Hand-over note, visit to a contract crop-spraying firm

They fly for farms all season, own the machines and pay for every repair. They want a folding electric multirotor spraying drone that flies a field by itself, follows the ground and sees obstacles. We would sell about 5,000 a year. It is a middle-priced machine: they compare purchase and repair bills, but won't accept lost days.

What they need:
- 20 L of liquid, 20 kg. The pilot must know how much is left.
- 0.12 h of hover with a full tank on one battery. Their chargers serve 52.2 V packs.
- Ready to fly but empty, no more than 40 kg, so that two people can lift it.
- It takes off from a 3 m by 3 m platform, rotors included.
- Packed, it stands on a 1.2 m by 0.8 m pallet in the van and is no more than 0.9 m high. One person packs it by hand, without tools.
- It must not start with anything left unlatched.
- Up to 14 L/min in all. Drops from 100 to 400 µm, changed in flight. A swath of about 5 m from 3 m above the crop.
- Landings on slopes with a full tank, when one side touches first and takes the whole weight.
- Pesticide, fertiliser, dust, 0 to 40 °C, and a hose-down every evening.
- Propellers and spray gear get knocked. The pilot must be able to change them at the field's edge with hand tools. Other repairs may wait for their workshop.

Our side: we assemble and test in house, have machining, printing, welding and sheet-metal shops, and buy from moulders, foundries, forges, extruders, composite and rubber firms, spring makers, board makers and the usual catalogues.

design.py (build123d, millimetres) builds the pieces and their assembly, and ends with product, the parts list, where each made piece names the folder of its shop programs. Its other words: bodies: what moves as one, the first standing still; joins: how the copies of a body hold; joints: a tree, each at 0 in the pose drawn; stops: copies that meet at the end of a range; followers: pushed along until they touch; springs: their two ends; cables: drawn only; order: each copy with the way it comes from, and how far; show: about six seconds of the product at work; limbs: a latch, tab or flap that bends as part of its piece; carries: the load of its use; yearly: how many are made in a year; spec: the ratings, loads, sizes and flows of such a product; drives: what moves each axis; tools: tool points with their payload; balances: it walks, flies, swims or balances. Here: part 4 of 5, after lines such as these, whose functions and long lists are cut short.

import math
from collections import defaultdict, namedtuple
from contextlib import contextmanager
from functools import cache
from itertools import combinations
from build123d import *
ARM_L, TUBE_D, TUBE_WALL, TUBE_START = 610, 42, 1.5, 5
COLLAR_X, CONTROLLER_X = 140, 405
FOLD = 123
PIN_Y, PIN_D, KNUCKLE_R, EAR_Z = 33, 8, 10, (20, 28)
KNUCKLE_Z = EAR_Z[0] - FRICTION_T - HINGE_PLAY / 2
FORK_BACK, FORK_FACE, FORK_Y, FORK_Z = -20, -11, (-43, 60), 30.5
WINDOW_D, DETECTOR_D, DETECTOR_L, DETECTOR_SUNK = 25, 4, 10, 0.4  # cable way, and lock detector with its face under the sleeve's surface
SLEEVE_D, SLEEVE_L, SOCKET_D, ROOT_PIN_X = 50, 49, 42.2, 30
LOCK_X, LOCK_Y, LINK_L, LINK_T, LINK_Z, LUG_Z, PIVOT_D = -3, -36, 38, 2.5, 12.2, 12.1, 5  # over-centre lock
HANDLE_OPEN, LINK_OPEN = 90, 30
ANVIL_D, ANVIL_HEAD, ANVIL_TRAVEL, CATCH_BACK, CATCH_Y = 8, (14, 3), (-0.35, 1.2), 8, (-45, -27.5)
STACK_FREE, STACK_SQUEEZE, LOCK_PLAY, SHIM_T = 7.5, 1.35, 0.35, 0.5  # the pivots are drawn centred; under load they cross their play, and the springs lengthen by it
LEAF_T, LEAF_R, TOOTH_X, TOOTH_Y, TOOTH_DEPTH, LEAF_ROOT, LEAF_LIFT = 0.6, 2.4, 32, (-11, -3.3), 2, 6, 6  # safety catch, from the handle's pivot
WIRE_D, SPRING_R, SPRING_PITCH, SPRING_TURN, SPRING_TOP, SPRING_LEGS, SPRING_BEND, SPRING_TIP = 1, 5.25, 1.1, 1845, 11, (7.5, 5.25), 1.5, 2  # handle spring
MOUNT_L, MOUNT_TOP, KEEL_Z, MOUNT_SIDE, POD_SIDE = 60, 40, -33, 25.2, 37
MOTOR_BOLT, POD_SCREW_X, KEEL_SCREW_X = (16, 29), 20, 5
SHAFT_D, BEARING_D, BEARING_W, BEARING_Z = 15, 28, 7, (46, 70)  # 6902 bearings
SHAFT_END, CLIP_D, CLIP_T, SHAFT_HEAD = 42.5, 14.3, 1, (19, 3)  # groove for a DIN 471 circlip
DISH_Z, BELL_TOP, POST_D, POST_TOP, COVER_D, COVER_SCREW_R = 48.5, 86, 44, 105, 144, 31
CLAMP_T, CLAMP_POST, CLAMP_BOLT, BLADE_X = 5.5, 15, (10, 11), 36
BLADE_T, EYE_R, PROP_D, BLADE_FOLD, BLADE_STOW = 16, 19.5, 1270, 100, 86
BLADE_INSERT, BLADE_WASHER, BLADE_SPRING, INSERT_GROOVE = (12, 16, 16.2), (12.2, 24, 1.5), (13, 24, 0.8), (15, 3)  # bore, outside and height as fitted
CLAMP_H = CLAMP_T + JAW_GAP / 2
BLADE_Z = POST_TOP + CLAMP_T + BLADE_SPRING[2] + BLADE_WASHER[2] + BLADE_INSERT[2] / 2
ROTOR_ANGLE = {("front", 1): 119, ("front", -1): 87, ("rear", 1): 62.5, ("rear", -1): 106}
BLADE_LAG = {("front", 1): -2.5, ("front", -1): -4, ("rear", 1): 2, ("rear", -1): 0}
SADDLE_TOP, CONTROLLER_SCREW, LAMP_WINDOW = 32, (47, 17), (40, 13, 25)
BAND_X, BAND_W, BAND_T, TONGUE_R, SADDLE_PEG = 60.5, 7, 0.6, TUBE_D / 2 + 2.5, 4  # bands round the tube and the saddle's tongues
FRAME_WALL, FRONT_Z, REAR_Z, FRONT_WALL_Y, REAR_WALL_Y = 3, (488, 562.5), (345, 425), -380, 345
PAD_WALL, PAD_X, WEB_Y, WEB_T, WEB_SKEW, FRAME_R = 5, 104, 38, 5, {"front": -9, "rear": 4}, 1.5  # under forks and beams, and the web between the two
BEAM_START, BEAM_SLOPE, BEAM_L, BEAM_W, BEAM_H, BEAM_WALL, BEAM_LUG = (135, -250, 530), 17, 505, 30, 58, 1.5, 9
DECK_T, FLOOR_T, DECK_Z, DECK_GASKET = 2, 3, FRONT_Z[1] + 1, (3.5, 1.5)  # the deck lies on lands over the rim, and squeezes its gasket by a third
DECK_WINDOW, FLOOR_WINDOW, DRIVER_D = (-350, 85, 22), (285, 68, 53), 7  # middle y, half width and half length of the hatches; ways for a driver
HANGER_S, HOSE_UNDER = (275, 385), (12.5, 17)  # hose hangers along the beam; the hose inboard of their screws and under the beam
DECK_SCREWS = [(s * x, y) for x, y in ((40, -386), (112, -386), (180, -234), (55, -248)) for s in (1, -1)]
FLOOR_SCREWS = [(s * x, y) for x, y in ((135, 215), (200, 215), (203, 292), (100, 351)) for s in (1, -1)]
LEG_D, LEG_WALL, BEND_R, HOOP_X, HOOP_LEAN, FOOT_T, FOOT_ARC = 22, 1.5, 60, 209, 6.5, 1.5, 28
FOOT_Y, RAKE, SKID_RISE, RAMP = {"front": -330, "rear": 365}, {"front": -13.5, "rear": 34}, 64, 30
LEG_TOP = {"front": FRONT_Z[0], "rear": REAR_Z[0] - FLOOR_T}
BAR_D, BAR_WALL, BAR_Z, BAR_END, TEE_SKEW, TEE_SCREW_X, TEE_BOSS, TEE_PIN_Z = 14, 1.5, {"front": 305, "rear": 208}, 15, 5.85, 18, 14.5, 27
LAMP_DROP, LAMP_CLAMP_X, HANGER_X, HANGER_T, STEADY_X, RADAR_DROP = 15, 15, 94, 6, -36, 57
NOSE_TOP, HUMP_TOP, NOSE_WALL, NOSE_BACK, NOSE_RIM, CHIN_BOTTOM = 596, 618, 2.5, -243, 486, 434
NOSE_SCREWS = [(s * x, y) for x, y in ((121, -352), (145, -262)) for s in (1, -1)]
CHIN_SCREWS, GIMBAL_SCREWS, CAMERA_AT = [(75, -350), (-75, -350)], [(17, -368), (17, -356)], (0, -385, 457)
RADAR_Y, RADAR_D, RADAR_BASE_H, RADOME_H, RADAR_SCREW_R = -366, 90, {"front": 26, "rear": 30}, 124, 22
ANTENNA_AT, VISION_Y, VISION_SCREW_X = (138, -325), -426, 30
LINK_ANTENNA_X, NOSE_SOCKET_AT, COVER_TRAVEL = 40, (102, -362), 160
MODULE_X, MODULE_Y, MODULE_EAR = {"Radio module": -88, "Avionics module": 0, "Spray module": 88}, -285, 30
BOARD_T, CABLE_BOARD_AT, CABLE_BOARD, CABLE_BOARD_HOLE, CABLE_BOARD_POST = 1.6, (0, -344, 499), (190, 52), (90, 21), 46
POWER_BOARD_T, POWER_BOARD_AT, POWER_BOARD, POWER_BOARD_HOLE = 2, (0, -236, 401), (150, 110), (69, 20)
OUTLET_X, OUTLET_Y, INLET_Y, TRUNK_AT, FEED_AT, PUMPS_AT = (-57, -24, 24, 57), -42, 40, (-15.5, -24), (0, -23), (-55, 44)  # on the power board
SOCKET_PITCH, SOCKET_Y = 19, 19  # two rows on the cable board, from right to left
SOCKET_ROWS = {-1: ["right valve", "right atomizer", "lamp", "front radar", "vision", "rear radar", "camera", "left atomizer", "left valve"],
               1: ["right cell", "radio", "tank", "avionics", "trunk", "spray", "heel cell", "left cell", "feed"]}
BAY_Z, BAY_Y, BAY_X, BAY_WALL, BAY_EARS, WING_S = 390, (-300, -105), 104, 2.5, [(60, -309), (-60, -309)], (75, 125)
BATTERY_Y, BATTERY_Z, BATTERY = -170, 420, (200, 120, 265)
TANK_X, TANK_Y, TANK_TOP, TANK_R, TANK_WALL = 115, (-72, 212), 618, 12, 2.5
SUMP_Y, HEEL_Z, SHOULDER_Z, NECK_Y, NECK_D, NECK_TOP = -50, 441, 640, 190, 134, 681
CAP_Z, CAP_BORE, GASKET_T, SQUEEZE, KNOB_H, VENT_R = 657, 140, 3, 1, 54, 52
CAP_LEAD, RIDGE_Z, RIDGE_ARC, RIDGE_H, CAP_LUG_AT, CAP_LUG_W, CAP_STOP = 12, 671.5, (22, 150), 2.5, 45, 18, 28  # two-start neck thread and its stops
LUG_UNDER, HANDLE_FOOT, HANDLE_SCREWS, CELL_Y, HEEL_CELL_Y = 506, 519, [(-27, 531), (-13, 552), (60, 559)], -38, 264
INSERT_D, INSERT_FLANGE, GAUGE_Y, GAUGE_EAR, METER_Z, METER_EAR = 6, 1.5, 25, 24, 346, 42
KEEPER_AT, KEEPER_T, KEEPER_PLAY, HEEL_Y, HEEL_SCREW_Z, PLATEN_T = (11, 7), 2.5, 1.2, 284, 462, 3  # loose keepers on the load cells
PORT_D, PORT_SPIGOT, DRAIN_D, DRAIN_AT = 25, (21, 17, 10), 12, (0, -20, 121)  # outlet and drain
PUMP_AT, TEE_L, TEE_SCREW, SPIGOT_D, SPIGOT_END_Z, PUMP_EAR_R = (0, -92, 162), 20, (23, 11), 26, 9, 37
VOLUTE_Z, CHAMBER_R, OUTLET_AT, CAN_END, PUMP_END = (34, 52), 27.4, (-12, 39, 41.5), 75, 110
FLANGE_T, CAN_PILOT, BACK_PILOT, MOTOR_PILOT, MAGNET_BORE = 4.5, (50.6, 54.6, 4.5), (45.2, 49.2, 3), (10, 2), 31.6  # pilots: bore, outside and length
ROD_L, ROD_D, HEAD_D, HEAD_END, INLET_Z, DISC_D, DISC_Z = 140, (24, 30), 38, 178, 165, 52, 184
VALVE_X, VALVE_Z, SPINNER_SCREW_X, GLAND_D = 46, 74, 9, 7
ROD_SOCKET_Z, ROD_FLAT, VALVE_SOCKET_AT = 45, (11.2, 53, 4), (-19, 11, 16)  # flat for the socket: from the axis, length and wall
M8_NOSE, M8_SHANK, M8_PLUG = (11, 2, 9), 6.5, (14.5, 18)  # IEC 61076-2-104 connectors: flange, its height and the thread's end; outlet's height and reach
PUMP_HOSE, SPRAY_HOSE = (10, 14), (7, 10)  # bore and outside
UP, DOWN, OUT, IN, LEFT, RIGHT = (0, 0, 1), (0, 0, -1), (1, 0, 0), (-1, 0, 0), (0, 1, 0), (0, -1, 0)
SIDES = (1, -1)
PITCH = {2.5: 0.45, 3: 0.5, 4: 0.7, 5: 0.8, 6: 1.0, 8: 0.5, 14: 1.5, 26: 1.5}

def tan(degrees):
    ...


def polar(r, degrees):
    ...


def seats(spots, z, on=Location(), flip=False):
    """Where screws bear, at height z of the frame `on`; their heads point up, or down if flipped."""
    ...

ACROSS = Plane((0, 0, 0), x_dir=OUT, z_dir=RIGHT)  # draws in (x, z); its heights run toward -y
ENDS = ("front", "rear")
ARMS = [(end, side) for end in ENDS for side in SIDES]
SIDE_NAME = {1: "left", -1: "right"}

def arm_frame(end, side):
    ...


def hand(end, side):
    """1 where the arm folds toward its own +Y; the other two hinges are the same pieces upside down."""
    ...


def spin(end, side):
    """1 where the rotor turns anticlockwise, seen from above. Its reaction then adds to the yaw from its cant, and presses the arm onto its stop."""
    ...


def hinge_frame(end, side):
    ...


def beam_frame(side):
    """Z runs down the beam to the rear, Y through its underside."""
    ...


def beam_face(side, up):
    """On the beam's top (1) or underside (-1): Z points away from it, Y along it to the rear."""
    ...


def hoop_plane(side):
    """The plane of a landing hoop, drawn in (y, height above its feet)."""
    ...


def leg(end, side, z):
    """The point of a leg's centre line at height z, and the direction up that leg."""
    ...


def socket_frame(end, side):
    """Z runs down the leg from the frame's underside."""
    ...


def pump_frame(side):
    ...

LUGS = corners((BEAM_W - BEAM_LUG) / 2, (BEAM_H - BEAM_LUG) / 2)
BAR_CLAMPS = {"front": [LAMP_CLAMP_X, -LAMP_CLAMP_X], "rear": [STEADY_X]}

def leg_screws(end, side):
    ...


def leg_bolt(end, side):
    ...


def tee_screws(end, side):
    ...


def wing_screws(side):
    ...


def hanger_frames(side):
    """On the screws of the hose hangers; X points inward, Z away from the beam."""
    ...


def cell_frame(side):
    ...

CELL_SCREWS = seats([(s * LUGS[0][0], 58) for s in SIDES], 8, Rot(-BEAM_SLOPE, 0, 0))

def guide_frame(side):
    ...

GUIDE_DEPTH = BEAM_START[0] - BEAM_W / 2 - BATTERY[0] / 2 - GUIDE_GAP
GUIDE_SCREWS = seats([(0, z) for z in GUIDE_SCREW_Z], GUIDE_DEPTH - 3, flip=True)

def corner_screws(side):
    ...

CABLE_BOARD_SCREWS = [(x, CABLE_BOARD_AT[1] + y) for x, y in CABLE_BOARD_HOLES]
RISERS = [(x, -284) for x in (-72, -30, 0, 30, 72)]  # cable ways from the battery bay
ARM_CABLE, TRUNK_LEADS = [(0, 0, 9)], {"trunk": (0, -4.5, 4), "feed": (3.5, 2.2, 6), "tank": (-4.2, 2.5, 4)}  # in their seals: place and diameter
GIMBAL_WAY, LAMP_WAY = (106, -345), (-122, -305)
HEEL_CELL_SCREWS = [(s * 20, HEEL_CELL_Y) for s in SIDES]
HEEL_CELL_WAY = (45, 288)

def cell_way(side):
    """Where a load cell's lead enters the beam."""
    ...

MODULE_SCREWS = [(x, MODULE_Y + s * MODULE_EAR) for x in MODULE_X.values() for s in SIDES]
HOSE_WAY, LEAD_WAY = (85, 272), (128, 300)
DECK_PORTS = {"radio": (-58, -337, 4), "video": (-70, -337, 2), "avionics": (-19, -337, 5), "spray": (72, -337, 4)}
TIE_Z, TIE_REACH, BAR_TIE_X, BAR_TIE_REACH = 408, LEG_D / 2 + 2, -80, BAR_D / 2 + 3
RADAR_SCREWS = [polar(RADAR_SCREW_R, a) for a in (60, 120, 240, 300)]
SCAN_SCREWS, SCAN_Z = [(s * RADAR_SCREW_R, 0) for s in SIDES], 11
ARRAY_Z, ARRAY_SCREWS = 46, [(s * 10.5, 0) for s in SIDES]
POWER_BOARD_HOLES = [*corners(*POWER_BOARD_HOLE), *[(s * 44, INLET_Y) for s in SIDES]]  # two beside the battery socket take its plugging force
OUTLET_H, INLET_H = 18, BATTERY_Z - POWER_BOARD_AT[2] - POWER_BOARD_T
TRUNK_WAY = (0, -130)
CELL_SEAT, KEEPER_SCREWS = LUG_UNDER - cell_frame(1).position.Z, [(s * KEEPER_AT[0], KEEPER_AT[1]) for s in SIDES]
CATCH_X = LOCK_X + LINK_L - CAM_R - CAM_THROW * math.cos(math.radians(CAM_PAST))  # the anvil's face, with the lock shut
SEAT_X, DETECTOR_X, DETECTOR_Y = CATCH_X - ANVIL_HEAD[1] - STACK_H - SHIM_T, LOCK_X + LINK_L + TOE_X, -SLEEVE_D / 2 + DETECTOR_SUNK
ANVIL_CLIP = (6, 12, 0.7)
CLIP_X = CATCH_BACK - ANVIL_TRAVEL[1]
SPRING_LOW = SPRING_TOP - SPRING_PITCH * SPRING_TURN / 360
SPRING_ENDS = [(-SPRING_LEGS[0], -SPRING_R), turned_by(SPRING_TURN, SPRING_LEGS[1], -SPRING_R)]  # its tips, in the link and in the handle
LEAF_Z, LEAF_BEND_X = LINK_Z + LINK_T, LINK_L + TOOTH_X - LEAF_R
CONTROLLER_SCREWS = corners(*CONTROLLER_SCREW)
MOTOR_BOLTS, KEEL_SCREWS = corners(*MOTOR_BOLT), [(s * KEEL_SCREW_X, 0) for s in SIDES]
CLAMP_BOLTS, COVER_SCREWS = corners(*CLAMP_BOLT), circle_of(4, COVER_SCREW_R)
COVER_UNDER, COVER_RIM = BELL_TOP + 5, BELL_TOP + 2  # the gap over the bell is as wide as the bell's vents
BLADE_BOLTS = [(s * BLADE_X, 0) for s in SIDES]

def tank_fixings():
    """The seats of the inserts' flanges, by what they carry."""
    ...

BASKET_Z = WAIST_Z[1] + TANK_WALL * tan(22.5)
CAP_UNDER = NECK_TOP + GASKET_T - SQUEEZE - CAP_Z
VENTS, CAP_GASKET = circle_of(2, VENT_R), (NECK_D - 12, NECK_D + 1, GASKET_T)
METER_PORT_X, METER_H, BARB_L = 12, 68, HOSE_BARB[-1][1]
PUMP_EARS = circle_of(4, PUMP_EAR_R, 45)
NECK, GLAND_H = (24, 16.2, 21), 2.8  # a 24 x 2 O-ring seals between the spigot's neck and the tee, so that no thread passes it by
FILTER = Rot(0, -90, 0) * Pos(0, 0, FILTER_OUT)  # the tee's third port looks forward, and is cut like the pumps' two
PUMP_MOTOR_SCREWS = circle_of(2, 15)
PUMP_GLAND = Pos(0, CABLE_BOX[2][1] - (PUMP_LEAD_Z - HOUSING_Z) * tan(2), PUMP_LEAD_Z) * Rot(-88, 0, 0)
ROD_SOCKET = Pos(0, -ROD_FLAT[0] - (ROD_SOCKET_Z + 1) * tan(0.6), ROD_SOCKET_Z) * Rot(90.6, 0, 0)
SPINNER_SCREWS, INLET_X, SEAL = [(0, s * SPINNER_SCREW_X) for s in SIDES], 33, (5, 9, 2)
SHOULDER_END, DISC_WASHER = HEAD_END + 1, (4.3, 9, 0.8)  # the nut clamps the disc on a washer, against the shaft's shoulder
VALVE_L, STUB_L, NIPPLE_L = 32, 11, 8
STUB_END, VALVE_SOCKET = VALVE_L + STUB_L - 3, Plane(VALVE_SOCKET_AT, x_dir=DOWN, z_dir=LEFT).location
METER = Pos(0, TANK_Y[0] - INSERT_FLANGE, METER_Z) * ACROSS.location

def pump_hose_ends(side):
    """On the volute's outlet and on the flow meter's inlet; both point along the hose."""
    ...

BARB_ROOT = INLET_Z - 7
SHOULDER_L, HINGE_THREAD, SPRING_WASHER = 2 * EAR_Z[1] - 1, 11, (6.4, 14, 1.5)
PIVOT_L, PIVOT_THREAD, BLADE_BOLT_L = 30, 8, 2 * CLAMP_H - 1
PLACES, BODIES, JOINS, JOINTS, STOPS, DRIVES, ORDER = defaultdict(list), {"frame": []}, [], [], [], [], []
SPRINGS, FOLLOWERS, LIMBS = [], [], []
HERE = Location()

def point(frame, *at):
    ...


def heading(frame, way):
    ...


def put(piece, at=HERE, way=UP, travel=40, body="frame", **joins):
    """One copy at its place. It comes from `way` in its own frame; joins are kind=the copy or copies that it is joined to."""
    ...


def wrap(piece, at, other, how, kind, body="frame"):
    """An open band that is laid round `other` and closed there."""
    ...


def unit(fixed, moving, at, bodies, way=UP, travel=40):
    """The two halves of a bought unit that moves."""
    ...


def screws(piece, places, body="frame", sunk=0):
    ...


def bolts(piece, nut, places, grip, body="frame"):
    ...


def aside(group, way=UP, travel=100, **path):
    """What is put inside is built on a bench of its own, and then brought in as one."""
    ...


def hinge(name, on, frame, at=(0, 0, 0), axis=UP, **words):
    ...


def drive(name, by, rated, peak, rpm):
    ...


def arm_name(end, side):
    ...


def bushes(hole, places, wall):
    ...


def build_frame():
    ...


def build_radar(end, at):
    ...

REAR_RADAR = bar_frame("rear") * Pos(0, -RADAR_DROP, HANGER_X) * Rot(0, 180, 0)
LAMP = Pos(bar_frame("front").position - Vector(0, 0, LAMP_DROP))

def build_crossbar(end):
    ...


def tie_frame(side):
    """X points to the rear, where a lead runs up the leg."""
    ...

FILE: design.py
def build_hoop(side):
    hoop, plane = put(f"{SIDE_NAME[side].title()} hoop"), hoop_plane(side)
    for end in ENDS:
        put(f"{end.title()} leg socket", socket_frame(end, side), DOWN, 55)
        bolts("Cap screw M4x35", "Lock nut M4", [leg_bolt(end, side) * Pos(0, 0, 15)], 30)
        bend = plane.location * Pos(FOOT_Y[end], BEND_R) * Rot(0, 0, -90 - FOOT_ARC / 2)
        put("Foot", bend, (*polar(1, FOOT_ARC / 2), 0), 20, glue=hoop)
        wrap("Foot strap", bend, hoop, "tied", "tie")
    wrap("Cable tie", tie_frame(side), hoop, "tied", "tie")


def build_gear():
    with aside("landing gear", DOWN):
        build_hoop(1)
        for end in ENDS:
            with aside(f"{end} crossbar", IN, 30):
                build_crossbar(end)
        with aside("right hoop", IN, 30):
            build_hoop(-1)
        for end, side in ARMS:
            bolts("Button screw M3x30", "Lock nut M3", tee_screws(end, side), LEG_D / 2 + TEE_BOSS)
        floor = put("Rear floor", Pos(0, 0, LEG_TOP["rear"]))
        bushes(18, seats([(s * HOSE_WAY[0], HOSE_WAY[1]) for s in SIDES], REAR_Z[0]), floor)
        bushes(10, seats([LEAD_WAY], REAR_Z[0]), floor)
        for side in SIDES:
            screws("Cap screw M4x10", leg_screws("rear", side))
    for side in SIDES:
        screws("Cap screw M4x10", leg_screws("front", side))
    screws("Button screw M4x10", seats(FLOOR_SCREWS, LEG_TOP["rear"], flip=True))
    return floor


POWER_TOP = Pos(POWER_BOARD_AT) * Pos(0, 0, POWER_BOARD_T)


def build_bay():
    with aside("battery bay", DOWN, 110):
        bay = put("Battery bay")
        bushes(18, seats([TRUNK_WAY], BAY_Z + BAY_WALL), bay)
        with aside("power board", UP, 100):
            board = put("Power board", Pos(POWER_BOARD_AT))
            inlet = put("Battery socket", POWER_TOP * Pos(0, INLET_Y), solder=board)
            for x in OUTLET_X:
                put("Motor outlet", POWER_TOP * Pos(x, OUTLET_Y), solder=board)
        screws("Tapping screw 2.9x9.5", seats(POWER_BOARD_HOLES, 0, POWER_TOP))
    screws("Button screw M4x10", [*seats(BAY_EARS, FRONT_Z[0] - 4, flip=True), *wing_screws(1), *wing_screws(-1)])
    hood = put("Board hood", press=inlet)
    ORDER[-1] = {"put": [hood], "path": [[0, 0, 28], [0, 40, 0], [0, 0, 160]]}  # once the plugs are in
    guides, cells = [], []
    for side in SIDES:
        guides.append(put("Battery guide", guide_frame(side), DOWN, 20))
        screws("Cap screw M3x10", [guide_frame(side) * at for at in GUIDE_SCREWS], sunk=GUIDE_DEPTH)
        cells.append(put("Side load cell", cell_frame(side)))
        screws("Cap screw M4x16", [cell_frame(side) * at for at in CELL_SCREWS])
        put(f"{SIDE_NAME[side].title()} corner cover", way=(side, 0, 0), travel=12)
        screws("Button screw M4x10", corner_screws(side))
        for at in hanger_frames(side):
            put("Hose hanger", at, travel=15)
            screws("Button screw M4x10", [at * Pos(0, 0, 3)])
    cells.append(put("Heel load cell", Pos(0, HEEL_CELL_Y, REAR_Z[1])))
    screws("Button screw M4x10", seats(HEEL_CELL_SCREWS, REAR_Z[1] + 4))
    return guides, cells


NOSE_SOCKETS = {name: Pos(side * NOSE_SOCKET_AT[0], NOSE_SOCKET_AT[1], DECK_Z + DECK_T) * Rot(0, 0, 90 + 90 * side) for name, side in (("front radar", -1), ("vision", 1))}


def build_nose():
    floor, deck_top = FRONT_Z[0], DECK_Z + DECK_T
    gimbal = unit("Gimbal stator", "Gimbal rotor", Pos(CAMERA_AT), ("frame", "camera"), DOWN)
    put("Camera", Pos(CAMERA_AT), IN, 10, "camera", press=gimbal[1])
    screws("Button screw M3x8", seats(GIMBAL_SCREWS, floor + FRAME_WALL))
    hinge("camera", "frame", Pos(CAMERA_AT), axis=OUT, range=[-15, 90])
    drive("camera", gimbal, 0.015, 0.04, 15)
    put("Lower housing", way=DOWN, travel=60)
    screws("Button screw M4x10", seats(CHIN_SCREWS, floor - 3, flip=True))
    put("Cable board", Pos(CABLE_BOARD_AT), travel=80)
    screws("Button screw M3x8", seats(CABLE_BOARD_SCREWS, CABLE_BOARD_AT[2] + BOARD_T))
    put("Deck gasket", Pos(0, 0, FRONT_Z[1]), glue="Front frame-1")
    with aside("deck"):
        deck = put("Deck", Pos(0, 0, DECK_Z))
        for x, y in NOSE_SCREWS:
            put("Standoff", Pos(x, y, DECK_Z), DOWN, press=deck)
        for at in seats(MODULE_SCREWS, DECK_Z, flip=True):
            put("Clinch nut M3", at, travel=10, press=deck)
        for at in NOSE_SOCKETS.values():
            put("Nose socket", at, travel=12)
            put("Thin nut M8", at * Pos(0, 0, -DECK_T) * Rot(180, 0, 0), travel=12)
        for module, x in MODULE_X.items():
            put(module, Pos(x, MODULE_Y, deck_top))
        screws("Button screw M3x8", seats(MODULE_SCREWS, deck_top + 3))
    screws("Button screw M4x8", seats(DECK_SCREWS[:-2], deck_top))
    screws("Seal screw M4x8", seats(DECK_SCREWS[-2:], deck_top))  # these lie inside the gasket
    put("Deck hatch", Pos(0, DECK_WINDOW[0], deck_top), travel=10, press=deck)
    for at in NOSE_SOCKETS.values():  # on the service loops of the cover, which is held before the nose meanwhile
        put("Nose plug", at, travel=12)
    with aside("nose cover", RIGHT, COVER_TRAVEL):
        cover = put("Nose cover")
        inside = NOSE_TOP - NOSE_WALL
        with aside("front radar"):
            build_radar("front", Pos(0, RADAR_Y, HUMP_TOP))
        screws("Button screw M4x8", seats(RADAR_SCREWS, HUMP_TOP - NOSE_WALL, Pos(0, RADAR_Y), True))
        put("Vision module", Pos(0, VISION_Y, NOSE_TOP), RIGHT)
        screws("Button screw M3x8", seats([(s * VISION_SCREW_X, VISION_Y) for s in SIDES], inside, flip=True))
        for side in SIDES:
            put("Antenna", Pos(side * ANTENNA_AT[0], ANTENNA_AT[1], NOSE_TOP))
            put("Thin nut M10", Pos(side * ANTENNA_AT[0], ANTENNA_AT[1], inside - 5), DOWN, 12)
            put("Link antenna", Pos(side * LINK_ANTENNA_X, MODULE_Y, HUMP_TOP - NOSE_WALL), DOWN, 12, glue=cover)
    screws("Button screw M4x10", seats(NOSE_SCREWS, NOSE_TOP))


def pod_frame(end, side):
    return arm_frame(end, side) * Pos(ARM_L, 0, 0)


def rotor_frame(end, side):
    return pod_frame(end, side) * Rot(0, 0, ROTOR_ANGLE[end, side])


def atomizer_frame(side):
    return pod_frame("rear", side) * Pos(0, 0, KEEL_Z) * Rot(180, 0, 0)


def build_motor(end, side):
    name, at, turning = arm_name(end, side), pod_frame(end, side), rotor_frame(end, side)
    arm, rotor = f"{name} arm", f"{name} rotor"
    base = put("Motor base", at, body=arm)
    upper = unit("Bearing outer ring", "Bearing inner ring", at * Pos(0, 0, BEARING_Z[1]), (arm, rotor), DOWN)
    put("Bearing spacer", at * Pos(0, 0, BEARING_Z[0] + BEARING_W), DOWN, body=arm)
    put("Inner spacer", at * Pos(0, 0, BEARING_Z[0] + BEARING_W), DOWN, body=rotor)
    lower = unit("Bearing outer ring", "Bearing inner ring", at * Pos(0, 0, BEARING_Z[0]), (arm, rotor), DOWN)
    stator = put("Stator", at, body=arm, glue=base)
    put("Motor shroud", at, body=arm, glue=base)
    with aside(rotor, heading(at, UP), 50):
        bell = put("Rotor bell", turning, body=rotor)
        shaft = put("Motor shaft", turning, travel=75, body=rotor, press=bell)
        magnets = put("Magnet ring", turning, DOWN, 45, rotor, glue=bell)
        put("Cooling cover", turning, body=rotor)
        screws("Button screw M3x12", seats(COVER_SCREWS, COVER_UNDER + 2, turning), rotor)
    JOINS.extend([*[[rings[0], base, "press"] for rings in (upper, lower)], *[[rings[1], shaft, "press"] for rings in (upper, lower)]])
    put("Circlip", turning * Pos(0, 0, BEARING_Z[0] - CLIP_T), DOWN, 10, rotor, snap=shaft)
    put("Bearing cover", at, DOWN, 10, arm)
    hinge(rotor, arm, at, axis=(0, 0, spin(end, side)))
    drive(rotor, [stator, magnets], 10, 15, 3080)  # 59 rpm/V gives 0.16 N m/A: 62 A rated, 93 A peak


def build_atomizer(side):
    at, arm, disc = atomizer_frame(side), arm_name("rear", side) + " arm", f"{SIDE_NAME[side]} atomizer"
    with aside(disc + " rod", heading(at, UP)):
        rod = put("Atomizer rod", at, body=arm)
        put("Atomizer collar", at, DOWN, 160, arm)
        with aside(disc + " valve", heading(at, DOWN), 115):
            put("Valve bracket", at, body=arm, glue=rod)
            valve = put("Valve", at * Pos(VALVE_X, 0, VALVE_Z), body=arm)
            put("Hose nut", at * Pos(VALVE_X, 0, VALVE_Z - 3) * Rot(180, 0, 0), travel=20, body=arm)
            nut = put("Hose nut", at * Pos(VALVE_X, 0, VALVE_Z + VALVE_L), travel=20, body=arm)
        put("Atomizer socket", at * ROD_SOCKET, travel=10, body=arm)
    screws("Cap screw M4x10", seats(KEEL_SCREWS, 4, at), arm)
    put("Atomizer plug", at * ROD_SOCKET, travel=12, body=arm)
    put("Valve plug", at * Pos(VALVE_X, 0, VALVE_Z) * VALVE_SOCKET, travel=12, body=arm)
    with aside(disc, heading(at, UP), 45):
        head = put("Atomizer head", at, body=arm)
        motor = unit("Atomizer stator", "Atomizer rotor", at, (arm, disc), DOWN, 60)
        screws("Seal screw M3x8", seats(SPINNER_SCREWS, ROD_L + 3, at), arm)
        put("Heat sleeve", at, DOWN, 40, arm, press=motor[0])
        put("Shaft seal", at * Pos(0, 0, HEAD_END - SEAL[2]), travel=20, body=arm, press=head)
        put("Washer M4", at * Pos(0, 0, SHOULDER_END), travel=20, body=disc)
        put("Atomizer disc", at, travel=20, body=disc)
        put("Lock nut M4", at * Pos(0, 0, DISC_Z + 2), travel=10, body=disc)
    elbow = put("Inlet elbow", at, OUT, 15, arm, press=head)
    hose = put("Spray hose", at, OUT, 25, arm, press=[valve, nut, elbow])
    wrap("Hose clip 10", at * Pos(VALVE_X, 0, BARB_ROOT - 7), hose, "opened", "clamp", arm)
    hinge(disc, arm, at)
    drive(disc, motor, 0.05, 0.1, 12000)  # full speed and the finest drops up to 3.5 L/min; more liquid slows it, and the drops grow


def stowed(end, side):
    """Before an arm folds, its blades are laid back along it and its lock is opened."""
    settings = {"rotor": (90 - ROTOR_ANGLE[end, side]) * spin(end, side), "blade 1": BLADE_STOW, "blade 2": -BLADE_STOW - BLADE_LAG[end, side],
                "lock catch": LEAF_LIFT, "lock handle": HANDLE_OPEN, "lock link": LINK_OPEN}
    return {f"{arm_name(end, side)} {part}": value for part, value in settings.items()}


def build_anvil(name, fold, root):
    """In the root's catch, on its springs."""
    arm, slide, at = f"{name} arm", f"{name} anvil", lambda x: fold * Pos(x, LOCK_Y) * Plane.YZ.location
    put("Lock shim", at(SEAT_X), travel=10, body=arm)
    stack = put("Disc springs", at(SEAT_X + SHIM_T), travel=10, body=arm)
    anvil = put("Anvil", at(CATCH_X), travel=24, body=slide)
    clip = put("E-clip", at(CLIP_X - ANVIL_CLIP[2]), RIGHT, 14, slide, snap=anvil)
    hinge(slide, arm, at(CATCH_X), type="slide", range=list(ANVIL_TRAVEL))
    SPRINGS.append({"copy": stack, "from": [arm, point(at(SEAT_X + SHIM_T), 0, 0, 0)], "to": [slide, point(at(CATCH_X - ANVIL_HEAD[1]), 0, 0, 0)]})
    STOPS.append({"joint": slide, "at": ANVIL_TRAVEL[1], "between": [clip, root]})
    return anvil


def sprung_nut(at, body="frame"):
    """Under the face `at`, on a shoulder screw."""
    for piece, z in (("Spring washer M6", 0), ("Lock nut M6", SPRING_WASHER[2])):
        put(piece, at * Pos(0, 0, -z) * Rot(180, 0, 0), travel=14, body=body)


def lock_pivot(at, body):
    put("Lock pivot", at, travel=PIVOT_L + PIVOT_THREAD + 2, body=body)
    put("Lock nut M4", at * Pos(0, 0, -PIVOT_L) * Rot(180, 0, 0), travel=12, body=body)


def build_arm(end, side, fork):
    name, at, fold, pod = arm_name(end, side), arm_frame(end, side), hinge_frame(end, side), pod_frame(end, side)
    arm, link, handle, catch = f"{name} arm", f"{name} lock link", f"{name} lock handle", f"{name} lock catch"
    with aside(arm, heading(at, OUT), 40):
        tube = put("Arm tube", at, body=arm)
        put("Arm collar", at * Pos(COLLAR_X, 0, 0) * Plane.YZ.location, DOWN, 160, arm, glue=tube)
        with aside(f"{name} root", heading(fold, IN), 50):
            root = put("Arm root", fold, body=arm, glue=tube)
            put(f"Cable bush {WINDOW_D}", fold * Pos(TUBE_START, 0, 0) * Plane.YZ.location, travel=55, body=arm, press=root)
            anvil = build_anvil(name, fold, root)
        for way in SIDES:
            put("Root pin", at * Rot(90 - 90 * way, 0, 0) * Pos(ROOT_PIN_X, 0, SLEEVE_D / 2 - 6), travel=10, body=arm, press=root)
        put("Arm detector", fold * Pos(DETECTOR_X, DETECTOR_Y) * ACROSS.location, travel=12, body=arm, glue=root)
        put("Motor mount", pod, OUT, 70, arm, glue=tube)
        with aside(f"{name} motor", heading(at, UP)):
            build_motor(end, side)
        screws("Cap screw M4x12", seats(MOTOR_BOLTS, MOUNT_TOP - 5, pod, True), arm)
        for way in SIDES:
            put(f"{SIDE_NAME[way].title()} pod guard", pod, (0, way, 0), 45, arm)
            screws("Button screw M4x8", seats([(s * POD_SCREW_X, 0) for s in SIDES], MOUNT_SIDE + 3, pod * Rot(-90 * way, 0, 0)), arm)
        on_tube = at * Pos(CONTROLLER_X, 0, 0)
        saddle = put("Controller saddle", on_tube, body=arm)
        for way in SIDES:
            wrap("Saddle band", on_tube * Pos(way * BAND_X, 0, 0), [saddle, tube], "opened", "clamp", arm)
        for turned in (0, 180):
            put("Arm lamp", on_tube * Rot(0, 0, turned), RIGHT, 10, arm, glue=saddle)
        put("Speed controller", on_tube * Pos(0, 0, SADDLE_TOP), body=arm)
        screws("Tapping screw 2.9x13", seats(CONTROLLER_SCREWS, SADDLE_TOP + 5, on_tube), arm)
        if end == "rear":
            build_atomizer(side)
    upright = lambda x, y, z: at * Pos(x, y * hand(end, side), z)
    plates = [put("Friction plate", upright(0, PIN_Y, z), (1, 0.6 * hand(end, side), 0), 30) for z in (KNUCKLE_Z, -EAR_Z[0])]
    put("Hinge pin", upright(0, PIN_Y, EAR_Z[1]), travel=70)
    sprung_nut(upright(0, PIN_Y, -EAR_Z[1]))
    heads, pivot, on_link = LEAF_Z + LEAF_T * (hand(end, side) > 0), fold * Pos(LOCK_X + LINK_L, LOCK_Y, 0), fold * Pos(LOCK_X, LOCK_Y, LEAF_Z)
    with aside(f"{name} lock", heading(fold, (0.8, -1, 0)), 30):
        lever = put("Lock handle", pivot, body=handle)
        put("Handle sleeve", pivot, OUT, body=handle, glue=lever)
        spring = put("Handle spring", pivot, travel=16, body=link)
        links = [put("Lock link", fold * Pos(LOCK_X, LOCK_Y, z), (0, 0, z), 10, link) for z in (LINK_Z, -LINK_Z - LINK_T)]
        leaf = put("Safety catch", on_link, travel=10, body=link)
        lock_pivot(upright(LOCK_X + LINK_L, LOCK_Y, heads), link)
    lock_pivot(upright(LOCK_X, LOCK_Y, heads), link)
    LIMBS.append({"name": catch, "of": leaf, "box": [[LINK_L + LEAF_ROOT, -25, -8], [LINK_L + TOOTH_X + 2, 8, 2]], "at": point(on_link, LINK_L + LEAF_ROOT, 0, LEAF_T / 2),
                  "axis": heading(on_link, RIGHT), "range": [0, LEAF_LIFT]})
    tip = SPRING_BEND + SPRING_TIP
    SPRINGS.append({"copy": spring, "from": [link, point(pivot, *SPRING_ENDS[0], SPRING_TOP + tip)], "to": [handle, point(pivot, *SPRING_ENDS[1], SPRING_LOW - tip)]})
    FOLLOWERS.append({"joint": f"{name} anvil", "between": [anvil, lever], "toward": 1})
    first = {**stowed("rear", side), arm_name("rear", side) + " arm": FOLD} if end == "front" else {}  # the rear arms fold first
    hinge(link, "frame", fold, (LOCK_X, LOCK_Y, 0), DOWN, range=[0, LINK_OPEN], after={catch: LEAF_LIFT, handle: HANDLE_OPEN}, holds_by="hand")
    hinge(handle, link, pivot, axis=DOWN, range=[0, HANDLE_OPEN], after={catch: LEAF_LIFT}, holds_by=[anvil, lever])
    hinge(arm, "frame", fold, (0, PIN_Y, 0), range=[0, FOLD], after={**first, **stowed(end, side)}, holds_by=[plates[0], root])
    STOPS.extend([{"joint": arm, "at": angle, "between": [root, fork]} for angle in (0, FOLD)])
    STOPS.extend([{"joint": handle, "at": angle, "between": [lever, links[0]]} for angle in (0, HANDLE_OPEN)])
    STOPS.extend([{"joint": link, "at": angle, "between": [links[0], fork]} for angle in (0, LINK_OPEN)])

def build_propeller(end, side):
    name, at = arm_name(end, side), rotor_frame(end, side)
    rotor, top = f"{name} rotor", POST_TOP + 2 * CLAMP_H
    with aside(f"{name} propeller", heading(at, UP), 20):
        clamp = put("Blade clamp", at * Pos(0, 0, POST_TOP), body=rotor)
        for k in (1, 2):
            eye, blade = at * Rot(0, 0, 180 * (k - 1)) * Pos(BLADE_X, 0, BLADE_Z), f"{name} blade {k}"
            lag, (*_, spring_h), half = BLADE_LAG[end, side] * (k - 1), BLADE_SPRING, BLADE_INSERT[2] / 2
            jaw = eye * Pos(0, 0, POST_TOP + CLAMP_T - BLADE_Z)
            put("Blade bush", jaw, body=rotor)
            put("Blade spring", jaw, body=rotor)  # under the blade, so that thrust bears on the solid side
            put("Blade washer", jaw * Pos(0, 0, spring_h), body=rotor)
            with aside(blade, heading(at, UP), 20):
                insert = put("Blade insert", eye, body=blade)
                wing = put("Anticlockwise blade" if spin(end, side) > 0 else "Clockwise blade", eye * Rot(0, 0, lag), body=blade, overmould=insert)
            washer = put("Blade washer", eye * Pos(0, 0, half), body=rotor)
            hinge(blade, rotor, eye, range=[-BLADE_FOLD - lag, BLADE_FOLD - lag], holds_by=[washer, insert])
            STOPS.extend({"joint": blade, "at": s * BLADE_FOLD - lag, "between": [wing, clamp]} for s in SIDES)
        put("Blade clamp", at * Pos(0, 0, top) * Rot(180, 0, 0), DOWN, body=rotor)
        for head in seats(BLADE_BOLTS, top, at):
            put("Blade bolt", head, body=rotor)
            sprung_nut(head * Pos(0, 0, -2 * CLAMP_H), rotor)
    screws("Cap screw M4x40", seats(CLAMP_BOLTS, top, at), rotor)


def build_pump(side):
    at, pump = pump_frame(side), f"{SIDE_NAME[side]} pump"
    with aside(pump, heading(at, UP), 20):
        volute = put("Volute", at)
        put("Pump collar", at, DOWN, 25)
        put("Collar seal", at * Pos(0, 0, TEE_L - GLAND_H / 2), DOWN, 15)
        put("Can seal", at * Pos(0, 0, VOLUTE_Z[1] - GLAND_H / 2), travel=5)
        with aside(pump + " can", heading(at, UP), 20):
            can = put("Pump can", at)
            with aside(pump + " impeller", heading(at, DOWN), 25):
                inner = put("Inner magnet", at, body=pump)
                wheel = put("Impeller", at, body=pump, overmould=inner)
                put("Impeller bush", at, DOWN, 30, pump, press=wheel)
            put("Spindle", at, DOWN, press=can)
        with aside(pump + " drive", heading(at, UP), 30):
            housing = put("Pump housing", at)
            put(f"Cable bush {GLAND_D}", at * PUMP_GLAND, travel=6, press=housing)
            motor = unit("Pump stator", "Pump rotor", at, ("frame", pump), DOWN, 65)
            screws("Button screw M3x8", seats(PUMP_MOTOR_SCREWS, PUMP_END, at))
            put("Outer magnet", at, DOWN, 35, pump, press=motor[1])
        screws("Button screw M3x16", seats(PUMP_EARS, VOLUTE_Z[1] - FLANGE_T, at, True))
    hinge(pump, "frame", at, axis=DOWN)  # toward its outlet
    drive(pump, motor, 0.15, 0.3, 9000)
    return volute


CAP = Pos(0, NECK_Y, CAP_Z)


def build_tank(cells):
    fixings, outside = tank_fixings(), lambda places, z: [at * Pos(0, 0, INSERT_FLANGE + z) for at in places]
    with aside("tank", path=[[0, 0, 168], [0, 34, 0], [0, 0, 420]]):
        tank = put("Tank", rests=cells)
        for at in sum(fixings.values(), []):
            put("Tank insert", at, travel=18, stake=tank)  # pulled up from outside, so that it bulges behind the wall
        for side in SIDES:
            put(f"{SIDE_NAME[side].title()} tank handle", way=(side, 0, 0))
            screws("Button screw M4x16", outside(fixings[side], 3.5))
        put("Gauge seal", Pos(0, GAUGE_Y, TANK_TOP + INSERT_FLANGE / 2), travel=10)
        put("Level gauge", Pos(0, GAUGE_Y, TANK_TOP), travel=450)
        screws("Button screw M4x16", outside(fixings["gauge"], 3))
        meter = put("Flow meter", METER)
        screws("Button screw M4x16", outside(fixings["meter"], 3))
        put("Drain plug", Pos(DRAIN_AT) * Rot(180, 0, 0), travel=12, press=tank)
        put("Sump grommet", Pos(0, SUMP_Y, PUMP_AT[2]) * ACROSS.location, travel=10, press=tank)
        with aside("pump set", RIGHT, 70):  # the pumps are screwed into the tee on the bench, and come off the tank with it
            put("Sump tee", pump_frame(1))
            volutes = {side: build_pump(side) for side in SIDES}
        screws("Button screw M4x16", outside(fixings["tee"], 3.6))
        port = pump_frame(1) * FILTER
        with aside("filter", RIGHT, 75):
            lid = put("Filter cap", port)
            put("Collar seal", port * Pos(0, 0, TEE_L - GLAND_H / 2), DOWN, 15)
            put("Strainer", port, DOWN, 15, press=lid)
        for side in SIDES:
            hose = put(f"{SIDE_NAME[side].title()} pump hose", way=RIGHT, travel=30, press=[volutes[side], meter])
            for end, turned in zip(pump_hose_ends(side), (-90, 90)):
                wrap("Hose clip 14", end * Pos(0, 0, 3) * Rot(0, 0, turned), hose, "opened", "clamp")
    for side in SIDES:
        at = cell_frame(side) * Pos(side * KEEPER_AT[0], KEEPER_AT[1], CELL_SEAT) * Rot(0, 0, -90 * side)
        put("Lug keeper", at, LEFT, 25)
        screws("Button screw M4x10", [at * Pos(0, 0, 3)])
    put("Heel keeper", Pos(0, HEEL_Y + INSERT_FLANGE, HEEL_SCREW_Z), LEFT, 20)
    screws("Button screw M4x16", outside(fixings["heel"], KEEPER_T))
    put("Filler basket", Pos(0, NECK_Y, BASKET_Z), travel=120, rests=tank)
    turn_off = RIDGE_ARC[1] + 30 - CAP_LUG_AT  # until the lugs stand between the ridges
    with aside("tank cap", path=[[0, 0, CAP_LEAD * turn_off / 360], [0, 0, 30]], lead=CAP_LEAD, at=point(CAP, 0, 0, 0)):
        cap = put("Tank cap", CAP, body="tank cap")
        put("Cap gasket", CAP * Pos(0, 0, CAP_UNDER - GASKET_T), DOWN, body="tank cap", press=cap)
        put("Cap plug", CAP * Pos(0, 0, KNOB_H), body="tank cap", snap=cap)
        for x, y in VENTS:
            put("Vent valve", CAP * Pos(x, y, CAP_UNDER + 3), body="tank cap", snap=cap)
    JOINTS.append({"name": "tank cap", "type": "screw", "on": "frame", "moves": "tank cap", "at": point(CAP, 0, 0, 0), "axis": list(UP), "pitch": CAP_LEAD,
                   "range": [0, turn_off], "comes_out": True})


def build():
    forks = build_frame()
    floor = build_gear()
    guides, cells = build_bay()
    for end, side in ARMS:
        build_arm(end, side, forks[end, side])
    put("Floor hatch", Pos(0, FLOOR_WINDOW[0], LEG_TOP["rear"]) * Rot(180, 0, 0), travel=10, press=floor)  # once the rear arms' leads and hoses are drawn in
    build_nose()
    build_tank(cells)
    for end, side in ARMS:
        build_propeller(end, side)
    put("Battery", Pos(0, BATTERY_Y, BATTERY_Z), travel=230, snap=guides)


build()


def copies(piece, shape):
    return [at * shape for at in PLACES[piece]]


# ---------------------------------------------------------------- cables and hoses
SOCKETS = {name: ((k - len(row) // 2) * SOCKET_PITCH, way * SOCKET_Y) for way, row in SOCKET_ROWS.items() for k, name in enumerate(row)}
CABLES = []
# Lanes side by side: (outward, down) in a beam, (across, up) in an arm
BEAM_LANE = {"motor": (0, 5), "atomizer": (-6, -5), "valve": (0, -7.5), "radar": (-7.8, 1.5), "cell": (8.5, 0), "heel": (7, 5.5)}
ARM_LANE = {"motor": (0, 6), "hose": (0, -5.5), "atomizer": (7.5, -1), "valve": (-7.5, -1)}
# An arm's leads and hose lie in one slippery braided sleeve, which is heat-set into a retractile coil: it draws the slack back as the arm opens
FOLD_REACH = 65  # the sleeve slides over this length on both sides of a hinge
COIL_END, COIL_R, COIL_TURNS = 361, 13.5, 3  # 78 mm of slack in each arm tube, of which the fold draws 72


def on(frame, *spots, body="frame"):
    return [(body, (frame * Pos(spot)).position) for spot in spots]


def beside(side, *spots):
    return [("frame", Vector(side * x, y, z)) for x, y, z in spots]


def lay(d, *stretches, finish="black rubber"):
    """A cable along straights between corners (body, point), bent at each with three and a half diameters' radius. A corner may bring its direction."""
    corners = [corner for stretch in stretches for corner in stretch]
    ways = [(b[1] - a[1]).normalized() for a, b in zip(corners, corners[1:])]
    through = [(*corners[0], ways[0])]
    for (body, at, *way), before, after in zip(corners[1:], ways, ways[1:]):
        reach = 0 if way else 3.5 * d * tan(before.get_angle(after) / 2)
        through += [(body, at - before * reach, before), (body, at + after * reach, after)] if reach > 1 else [(body, at, *(way or [(before + after).normalized()]))]
    through.append((*corners[-1], ways[-1]))
    CABLES.append({"d": d, "finish": finish, "through": [[body, [round(v, 2) for v in at], [round(v, 4) for v in way]] for body, at, way in through]})


def socket(name, rise):
    """Up from a socket of the cable board."""
    return on(Pos(CABLE_BOARD_AT) * Pos(*SOCKETS[name], BOARD_T), (0, 0, 0), (0, 0, rise))


def beam_lane(side, lane, *along):
    x, y = BEAM_LANE[lane]
    return on(beam_frame(side), *[(side * x, y, s) for s in along])


def arm_lane(end, side, lane, stop):
    """From inside the frame, through the hinge and out along the tube. A front arm's one cable is gripped in the middle of its fork's seal."""
    at, (y, z) = arm_frame(end, side), ARM_LANE[lane] if end == "rear" else (0, 0)
    held = on(at, (-FOLD_REACH, y, z), *[(FORK_BACK - PAD_WALL + 2, 0, 0)] * (end == "front"))
    arm = arm_name(end, side) + " arm"

    def coil(t):
        swell, turned = 1 - (2 * t - 1) ** 4, 360 * COIL_TURNS * t
        return Vector(FOLD_REACH + t * (COIL_END - FOLD_REACH), *polar(math.hypot(y, z) * (1 - swell) + COIL_R * swell, math.degrees(math.atan2(z, y)) + turned))
    slack = [(arm, (at * Pos(coil(t))).position, Vector(heading(at, coil(t + 0.001) - coil(t)))) for t in (k / 18 for k in range(1, 18))]
    return held + on(at, (FOLD_REACH, y, z), body=arm) + slack + on(at, (COIL_END, y, z), (stop, y, z), body=arm)


def from_plug(at, run, body="frame"):
    """Straight out of an angled plug."""
    z, reach = M8_PLUG
    return on(at, (reach, 0, z), (reach + run, 0, z), body=body)


def through_hatch(port, *heights):
    return beside(1, *[(*DECK_PORTS[port][:2], z) for z in heights])


def module_lead(port, x):
    """Out of a module's front at x, and down through the deck's hatch."""
    z = DECK_Z + DECK_T + 16
    return beside(1, (x, MODULE_Y - 24.4, z)) + through_hatch(port, z, 548)


def wire_arm(end, side):
    arm, at, pod = arm_name(end, side) + " arm", arm_frame(end, side), pod_frame(end, side)
    outlet = on(POWER_TOP * Pos(side * OUTLET_X[2 if end == "front" else 3], OUTLET_Y), (0, 0, OUTLET_H), (0, 0, OUTLET_H + 18))
    if end == "front":
        inside = beside(side, (*RISERS[3], 468), (*RISERS[3], 528))
    else:
        inside = beside(side, (*RISERS[4], 468), (*RISERS[4], 522)) + beam_lane(side, "motor", -58, BEAM_L + 8)
    rise = on(at, (CONTROLLER_X + 3, 0, SADDLE_TOP), body=arm)
    lay(9, outlet, inside, arm_lane(end, side, "motor", CONTROLLER_X - 22), rise)
    for y in (-4.6, 0, 4.6):  # phase leads
        lay(4.5, on(at, (CONTROLLER_X + 66, y, SADDLE_TOP + 6), (CONTROLLER_X + 85, y, SADDLE_TOP + 6), body=arm), on(pod, (-90, y, 46), (-48.3, y, 46), body=arm))
    for way in SIDES:  # position lamps
        lay(1.6, on(at * Pos(CONTROLLER_X, 0, 0), (18, way * 20.5, 22.5), (18, way * 8, 24), (18, way * 8, SADDLE_TOP), body=arm))
    inner, wall, way = DETECTOR_Y + DETECTOR_L, TUBE_WALL - TUBE_D / 2 + 0.6, hand(end, side)  # the detector's flat lead is stuck along the tube's wall
    lay(1, on(at, *[(x, y * way, z) for x, y, z in ((DETECTOR_X, inner, 0), (DETECTOR_X, inner + 4, 0), (DETECTOR_X + 10, inner + 4, 0), (DETECTOR_X + 22, wall, 0),
                                                     (CONTROLLER_X - 45, wall, 0), (CONTROLLER_X - 18, -5, 15), (CONTROLLER_X - 18, -5, SADDLE_TOP + 6))], body=arm))


def wire_spray(side):
    arm, pod, rod, pump = arm_name("rear", side) + " arm", pod_frame("rear", side), atomizer_frame(side), pump_frame(side)
    hung = on(beam_face(side, -1), *[(side * (HOSE_UNDER[0] - LUGS[0][0]), s, HOSE_UNDER[1]) for s in (220, 450)])
    under_beam = hung + beside(side, (120, 225, 303), (*HOSE_WAY, 303), (*HOSE_WAY, 372))
    lay(SPRAY_HOSE[1], on(METER, (side * 32, 24, 14), (side * 118, 24, 14)), under_beam, arm_lane("rear", side, "hose", CONTROLLER_X + 60),
        on(pod, (-60, 0, 6), (VALVE_X, 0, 6), body=arm), on(rod, (VALVE_X, 0, VALVE_Z - STUB_L - NIPPLE_L), body=arm))
    plugs = {"atomizer": (-4.5, rod * ROD_SOCKET, 20), "valve": (4.5, rod * Pos(VALVE_X, 0, VALVE_Z) * VALVE_SOCKET, 27)}
    for lane, (y, plug, run) in plugs.items():
        lay(4, socket(f"{SIDE_NAME[side]} {lane}", 45 - 3 * side), beam_lane(side, lane, -56, BEAM_L + 12), arm_lane("rear", side, lane, ARM_L - 60),
            on(pod, (38, -y, -6), body=arm), on(rod, (38, y, 8), body=arm), from_plug(plug, run, arm)[::-1])
    turns = [(arm, (rod * Pos(*polar(8.5, 90 * k), ROD_SOCKET_Z + 11 + 4 * k)).position, Vector(heading(rod, (*polar(8.5, 90 * k + 90), 8 / math.pi)))) for k in range(1, 10)]
    lay(2.5, on(rod * ROD_SOCKET, (0, 0, -M8_SHANK), (0, 0, -M8_SHANK - 0.5), body=arm), turns, on(rod, (-6, 0, ROD_L - 36.5), (-6, 0, ROD_L - 36), body=arm))  # coiled, so that the motor can be drawn and unplugged
    lay(4, on(METER, (side * 2.2, -METER_H / 2, 19), (side * 2.2, -120, 19)), on(pump * PUMP_GLAND, (0, 0, 22), (0, 0, -20.7)))


def wire_sensors():
    for name in ("radio", "avionics", "spray"):
        x, _, d = DECK_PORTS[name]
        lay(d, module_lead(name, x), socket(name, 18)[::-1])
    for name, at in NOSE_SOCKETS.items():
        x, way = SOCKETS[name][0], math.copysign(1, at.position.X)
        lay(4, socket(name, 40), beside(1, (x + way * 26, -372, 540), (at.position.X - way * 26, -372, 540)), on(at, (0, 0, -25.5), (0, 0, -M8_SHANK)))
    # Service loops: with these, and the hairpins in the coaxes, the cover comes forward far enough for a hand at its plugs and at the hatch
    lay(5, from_plug(NOSE_SOCKETS["front radar"], 49), beside(1, (-25, -326, 598), (62, -326, 598), (62, RADAR_Y, 598), (0, RADAR_Y, 598), (0, RADAR_Y, HUMP_TOP + SCAN_Z)))
    lay(4, from_plug(NOSE_SOCKETS["vision"], 22), beside(1, (40, -390, 580), (-45, -402, 580), (-45, -402, 510), (0, VISION_Y, 510), (0, VISION_Y, NOSE_TOP)))
    gimbal = lambda dy, z: beside(1, *[(x, y + dy, height) for x, y, height in ((*GIMBAL_WAY, z), (*GIMBAL_WAY, 474), (80, -368, 474), (20, -362, 479))])
    lay(3, socket("camera", 31), gimbal(-1.2, 531))
    lay(2, module_lead("video", DECK_PORTS["video"][0]), gimbal(1.6, 536))
    for side, x in zip(SIDES, (15, -10)):
        foot = (side * ANTENNA_AT[0], ANTENNA_AT[1])
        hairpin = beside(side, (ANTENNA_AT[0], -278, 571), (ANTENNA_AT[0] + 24, -278, 571), (ANTENNA_AT[0] + 24, -338, 571))
        lay(2.5, beside(1, (*foot, NOSE_TOP - 10), (*foot, 571)), hairpin, on(Pos(MODULE_X["Radio module"] + x, 0, 571), (0, -324, 0), (0, MODULE_Y - 24.8, 0)))
        top, roof, y, z = DECK_Z + DECK_T + 20, HUMP_TOP - NOSE_WALL - 1, MODULE_Y + 10 * side, 606.5 + 1.5 * side
        lay(1.5, beside(1, (-55, y, top), (-55, y, z), (-55, y - 80, z), (side * LINK_ANTENNA_X, y - 80, z), (side * LINK_ANTENNA_X, y, z), (side * LINK_ANTENNA_X, y, roof)))
        lay(3, socket(f"{SIDE_NAME[side]} cell", 33), beam_lane(side, "cell", -34, 281), on(cell_way(side), (0, 0, -24), (0, 0, 13), (0, -24, 5)))
    lay(3, socket("heel cell", 30), beam_lane(1, "heel", -45, BEAM_L + 45), beside(1, (*HEEL_CELL_WAY, 395), (*HEEL_CELL_WAY, 438), (13, HEEL_CELL_Y + 4, 430.5)))
    down_leg = lambda end, side, z, off: [("frame", leg(end, side, z)[0] + Vector(off))]
    lay(5, socket("rear radar", 38), beam_lane(1, "radar", -50, BEAM_L + 12), beside(1, (*LEAD_WAY, 378), (*LEAD_WAY, 322)), down_leg("rear", 1, 270, (-8, 18, 6)),
        down_leg("rear", 1, 205, (-8, 24, 8)), on(REAR_RADAR, (0, 0, -62), (0, 0, SCAN_Z)))
    lay(4, socket("lamp", 33), beside(1, (*LAMP_WAY, 533), (*LAMP_WAY, 465)), on(tie_frame(-1), (TIE_REACH + 8, 0, -24), (TIE_REACH, 0, -8), (TIE_REACH, 0, 60)),
        on(LAMP, (-152, 17, LAMP_DROP), (-110, BAR_TIE_REACH, LAMP_DROP), (-58, BAR_TIE_REACH, LAMP_DROP), (-46, 2, -18), (-28, 2, -18)))
    lay(3, beside(1, (0, GAUGE_Y - 17, TANK_TOP + 6), (0, -8, TANK_TOP + 6), (0, TANK_Y[0] - 4, 565)), on(METER, (0, 90, 12), (0, METER_H / 2, 12)), finish="grey rubber")


def wire_trunks():
    """Three cables share the middle riser: the signal trunk, the nose's feed, and the signal lead back to the tank. The pumps' lead joins that under the hood."""
    riser = lambda name, *heights: on(Pos(*RISERS[2]), *[(*TRUNK_LEADS[name][:2], z) for z in heights])
    lay(4, on(POWER_TOP * Pos(TRUNK_AT), (0, 0, 0), (0, 0, 33)), riser("trunk", 464, 540), socket("trunk", 40)[::-1])
    lay(6, socket("feed", 54), riser("feed", 554, 468), on(POWER_TOP * Pos(FEED_AT), (0, 0, 33), (0, 0, 0)))
    down_to = lambda off, z: beside(1, (TRUNK_WAY[0], TRUNK_WAY[1] + off, 410), (TRUNK_WAY[0], TRUNK_WAY[1] + off, METER_Z + z)) + on(METER, (0, z, 24))
    lay(4, socket("tank", 46), riser("tank", 546, 468), beside(1, (-69, -243, 411), (-69, -140, 411)), down_to(3.5, 10))
    lay(6, on(POWER_TOP * Pos(PUMPS_AT), (0, 4, 4.5), (0, 46, 4.5)), down_to(-2.5, 18))


def cables():
    for end, side in ARMS:
        wire_arm(end, side)
    for side in SIDES:
        wire_spray(side)
    wire_sensors()
    wire_trunks()
    return CABLES

# ---------------------------------------------------------------- parts list
DIE_CAST, WROUGHT, EXTRUDED, SHEET, STAINLESS = "aluminium A380", "aluminium 6061-T6", "aluminium 6063-T6", "aluminium 5052-H32", "stainless steel 304"
HARDENING = "stainless steel 420"
NYLON, STIFF_NYLON, FILLED_PP, RUBBER = "PA6-GF30", "PA6-CF30", "PP-GF30", "rubber EPDM"
BLACK, DARK, GREY, ORANGE = "#1c1c1e plastic", "#3b3d42 plastic", "#74767b plastic", "#d9772a plastic"
PAINT, ANODISED = "#242527 paint", "#26272a anodised aluminium"
STANDARDS = {"Cap screw": "ISO4762", "Button screw": "ISO7380", "Tapping screw": "TAPPING", "Lock nut": "ISO10511", "Washer": "ISO7089"}


def made(folder, material, finish, **words):
    return {"folder": folder, "material": material, "finish": finish, **words}


def bought(what, finish, **words):
    return {"bought": what, "finish": finish, **words}


def standard(what, material="stainless steel 316"):
    return bought(what, "stainless steel", material=material)


def thread(male, d, pitch, z0, z1, x=0, y=0, on=HERE):
    return {"male": male, "d": d, "pitch": pitch, "from": point(on, x, y, z0), "to": point(on, x, y, z1)}


def tapped(d, pitch, spots, z0, z1):
    return [thread(False, d, pitch, z0, z1, x, y) for x, y in spots]


def m8_thread(male, on=HERE):
    return thread(male, 8, 1, M8_NOSE[2], M8_NOSE[1] + (not male), on=on)


def panel_socket(rating):
    return bought(f"keyed IP67 panel socket M8, {rating}", "stainless steel", grams=6, threads=[m8_thread(True), thread(True, 8, PITCH[8], -M8_SHANK, 0)])


def angled_plug(rating):
    return bought(f"keyed IP67 angled plug M8 with coupling nut, {rating}", BLACK, grams=6, threads=[m8_thread(False)])


PIECES = {
    "Front frame": made("front_frame", DIE_CAST, PAINT),
    "Rear frame": made("rear_frame", DIE_CAST, PAINT),
    "Left beam": made("left_beam", EXTRUDED, ANODISED),
    "Right beam": made("right_beam", EXTRUDED, ANODISED),
    "Deck": made("deck", SHEET, ANODISED),
    "Deck gasket": bought("self-adhesive closed-cell EPDM sponge tape 3.5 x 1.5", "black rubber", material="foam"),
    "Rear floor": made("rear_floor", SHEET, ANODISED),
    "Deck hatch": made("deck_hatch", RUBBER, "black rubber"),
    "Floor hatch": made("floor_hatch", RUBBER, "black rubber"),
    "Hose hanger": bought("nylon stand-off hose clip 10", BLACK, grams=2),
    "Left corner cover": made("left_corner_cover", NYLON, BLACK),
    "Right corner cover": made("right_corner_cover", NYLON, BLACK),
    "Left hoop": made("left_hoop", WROUGHT, PAINT),
    "Right hoop": made("right_hoop", WROUGHT, PAINT),
    "Foot": made("foot", RUBBER, "black rubber"),
    "Foot strap": bought("coated stainless ball-lock tie 4.6 x 150", BLACK, grams=1.5, flexible=True),
    "Bar tie": bought("nylon cable tie 4.8 x 120", BLACK, grams=1, flexible=True),
    "Cable tie": bought("nylon cable tie 4.8 x 120", BLACK, grams=1, flexible=True),
    "Front leg socket": made("front_leg_socket", WROUGHT, ANODISED),
    "Rear leg socket": made("rear_leg_socket", WROUGHT, ANODISED),
    "Front crossbar": made("front_crossbar", WROUGHT, ANODISED),
    "Rear crossbar": made("rear_crossbar", WROUGHT, ANODISED),
    "Crossbar tee": made("crossbar_tee", NYLON, BLACK),
    "Bar clamp": made("bar_clamp", NYLON, BLACK),
    "Radar hanger": made("radar_hanger", NYLON, DARK),
    "Lead boot": bought("push-in strain-relief boot 9 for a 5 mm lead", "black rubber", material=RUBBER),
    "Lamp": bought("LED work light 12 V 10 W, switched over CAN", GREY, grams=70, threads=tapped(3, 0.5, [(x, -15) for x in BAR_CLAMPS["front"]], 0, -7)),
    "Nose cover": made("nose_cover", "PC-ABS", "#c6c8ce paint"),
    "Lower housing": made("lower_housing", "PC-ABS", "#303237 plastic"),
    "Gimbal stator": bought("gimbal motor 12 V 2 W with Hall encoder and through-wired shaft", BLACK, grams=22, threads=tapped(3, 0.5, [(x, y - CAMERA_AT[1]) for x, y in GIMBAL_SCREWS], FRONT_Z[0] - CAMERA_AT[2], FRONT_Z[0] - CAMERA_AT[2] - 6)),
    "Gimbal rotor": bought("gimbal motor 12 V 2 W with Hall encoder and through-wired shaft", "stainless steel", grams=1),
    "Camera": bought("pilot's camera 12 V 1 W with coaxial HD video output", BLACK, grams=10),
    "Vision module": bought("binocular vision module 12 V 4 W, reports distances over CAN", DARK, grams=85, threads=tapped(3, 0.5, [(s * VISION_SCREW_X, 0) for s in SIDES], 0, 7)),
    "Antenna": bought("RTK helix antenna with M10 foot", "#66686e plastic", grams=30, threads=[thread(True, 10, 1.5, 0, -10)]),
    "Link antenna": bought("adhesive flat dipole antenna 2.4 and 5.8 GHz", BLACK, grams=2),
    "Avionics module": bought("sealed flight controller with IMU, compass, barometer, two CAN ports and four PWM outputs 12 V 6 W", DARK, grams=140),
    "Radio module": bought("sealed radio, video link and RTK receiver module 12 V 8 W", DARK, grams=130),
    "Spray module": bought("sealed spray control module with two CAN ports and two valve outputs, 12 V 2 W", DARK, grams=140),
    "Front radar base": made("front_radar_base", DIE_CAST, "#45474c paint"),
    "Rear radar base": made("rear_radar_base", DIE_CAST, "#45474c paint"),
    "Radome": made("radome", "ASA", "#909298 plastic"),
    "Scan stator": bought("brushless scan motor 12 V 4 W with slip ring", "aluminium", grams=90),
    "Scan rotor": bought("brushless scan motor 12 V 4 W with slip ring", "aluminium", grams=28, threads=tapped(3, 0.5, ARRAY_SCREWS, ARRAY_Z, ARRAY_Z - 7)),
    "Radar array": bought("phased-array radar module 12 V 8 W", "#2c6a3c plastic", grams=95),
    "Cable board": made("cable_board", "FR4", "black"),
    "Power board": made("power_board", "FR4", "black"),
    "Motor outlet": bought("sealed socket 60 V 100 A for two coded 7 mm single-pole plugs and a three-pole signal plug", BLACK, grams=14),
    "Battery socket": bought("six-blade battery connector 60 V 350 A with guide pins", BLACK, grams=70),
    "Battery bay": made("battery_bay", NYLON, GREY),
    "Board hood": made("board_hood", "TPU", "black rubber"),
    "Battery guide": made("battery_guide", NYLON, BLACK),
    "Battery": bought("hard-cased 14S lithium battery pack 52.2 V 22 Ah with management board, protection, thermistor, fuse, precharge switch and floating receptacle", "#a9abb0 plastic", grams=9400),
    "Side load cell": bought("bending-beam load cell 60 kg with CAN amplifier", BLACK, grams=70, threads=tapped(4, 0.7, KEEPER_SCREWS, CELL_SEAT, CELL_SEAT - 9)),
    "Heel load cell": bought("button load cell 60 kg with platen and CAN amplifier", "stainless steel", grams=50),
    "Lug keeper": made("lug_keeper", EXTRUDED, ANODISED),
    "Heel keeper": made("heel_keeper", EXTRUDED, ANODISED),
    "Hinge fork": made("hinge_fork", WROUGHT, ANODISED),
    "Nut strip": made("nut_strip", STAINLESS, "stainless steel"),
    "Arm root": made("arm_root", WROUGHT, ANODISED),
    "Hinge pin": bought("zinc-flake coated shoulder screw ISO 7379 8 x 55, M6, 12.9", "zinc steel", grams=29, threads=[thread(True, 6, 1, -SHOULDER_L, -SHOULDER_L - HINGE_THREAD)]),
    "Friction plate": made("friction_plate", "acetal (POM)", GREY),
    "Lock link": made("lock_link", STAINLESS, "blackened steel"),
    "Lock handle": made("lock_handle", HARDENING, "blackened steel"),
    "Handle sleeve": made("handle_sleeve", RUBBER, "black rubber"),
    "Handle spring": made("handle_spring", "stainless spring steel 301", "stainless steel"),
    "Lock pivot": bought("hardened stainless shoulder screw 5 x 30, M4", "stainless steel", material=HARDENING, threads=[thread(True, 4, 0.7, -PIVOT_L, -PIVOT_L - PIVOT_THREAD)]),
    "Anvil": bought("hardened, ground stainless headed pin 8 x 18 with clip groove, 55 HRC, dry-film lubricated", "stainless steel", material=HARDENING),
    "Disc springs": bought("stack of six stainless disc springs DIN 2093 A16 in series, 7.5 mm free", "stainless steel", grams=6),
    "Lock shim": bought("stainless shim ring DIN 988 8 x 16 x 0.5, chosen from 0.1 to 1.2", "stainless steel", material=STAINLESS),
    "Safety catch": made("safety_catch", "stainless spring steel 301", "blackened steel", flexible=True),
    "E-clip": bought("stainless E-clip DIN 6799 6", "stainless steel", grams=0.3, flexible=True),
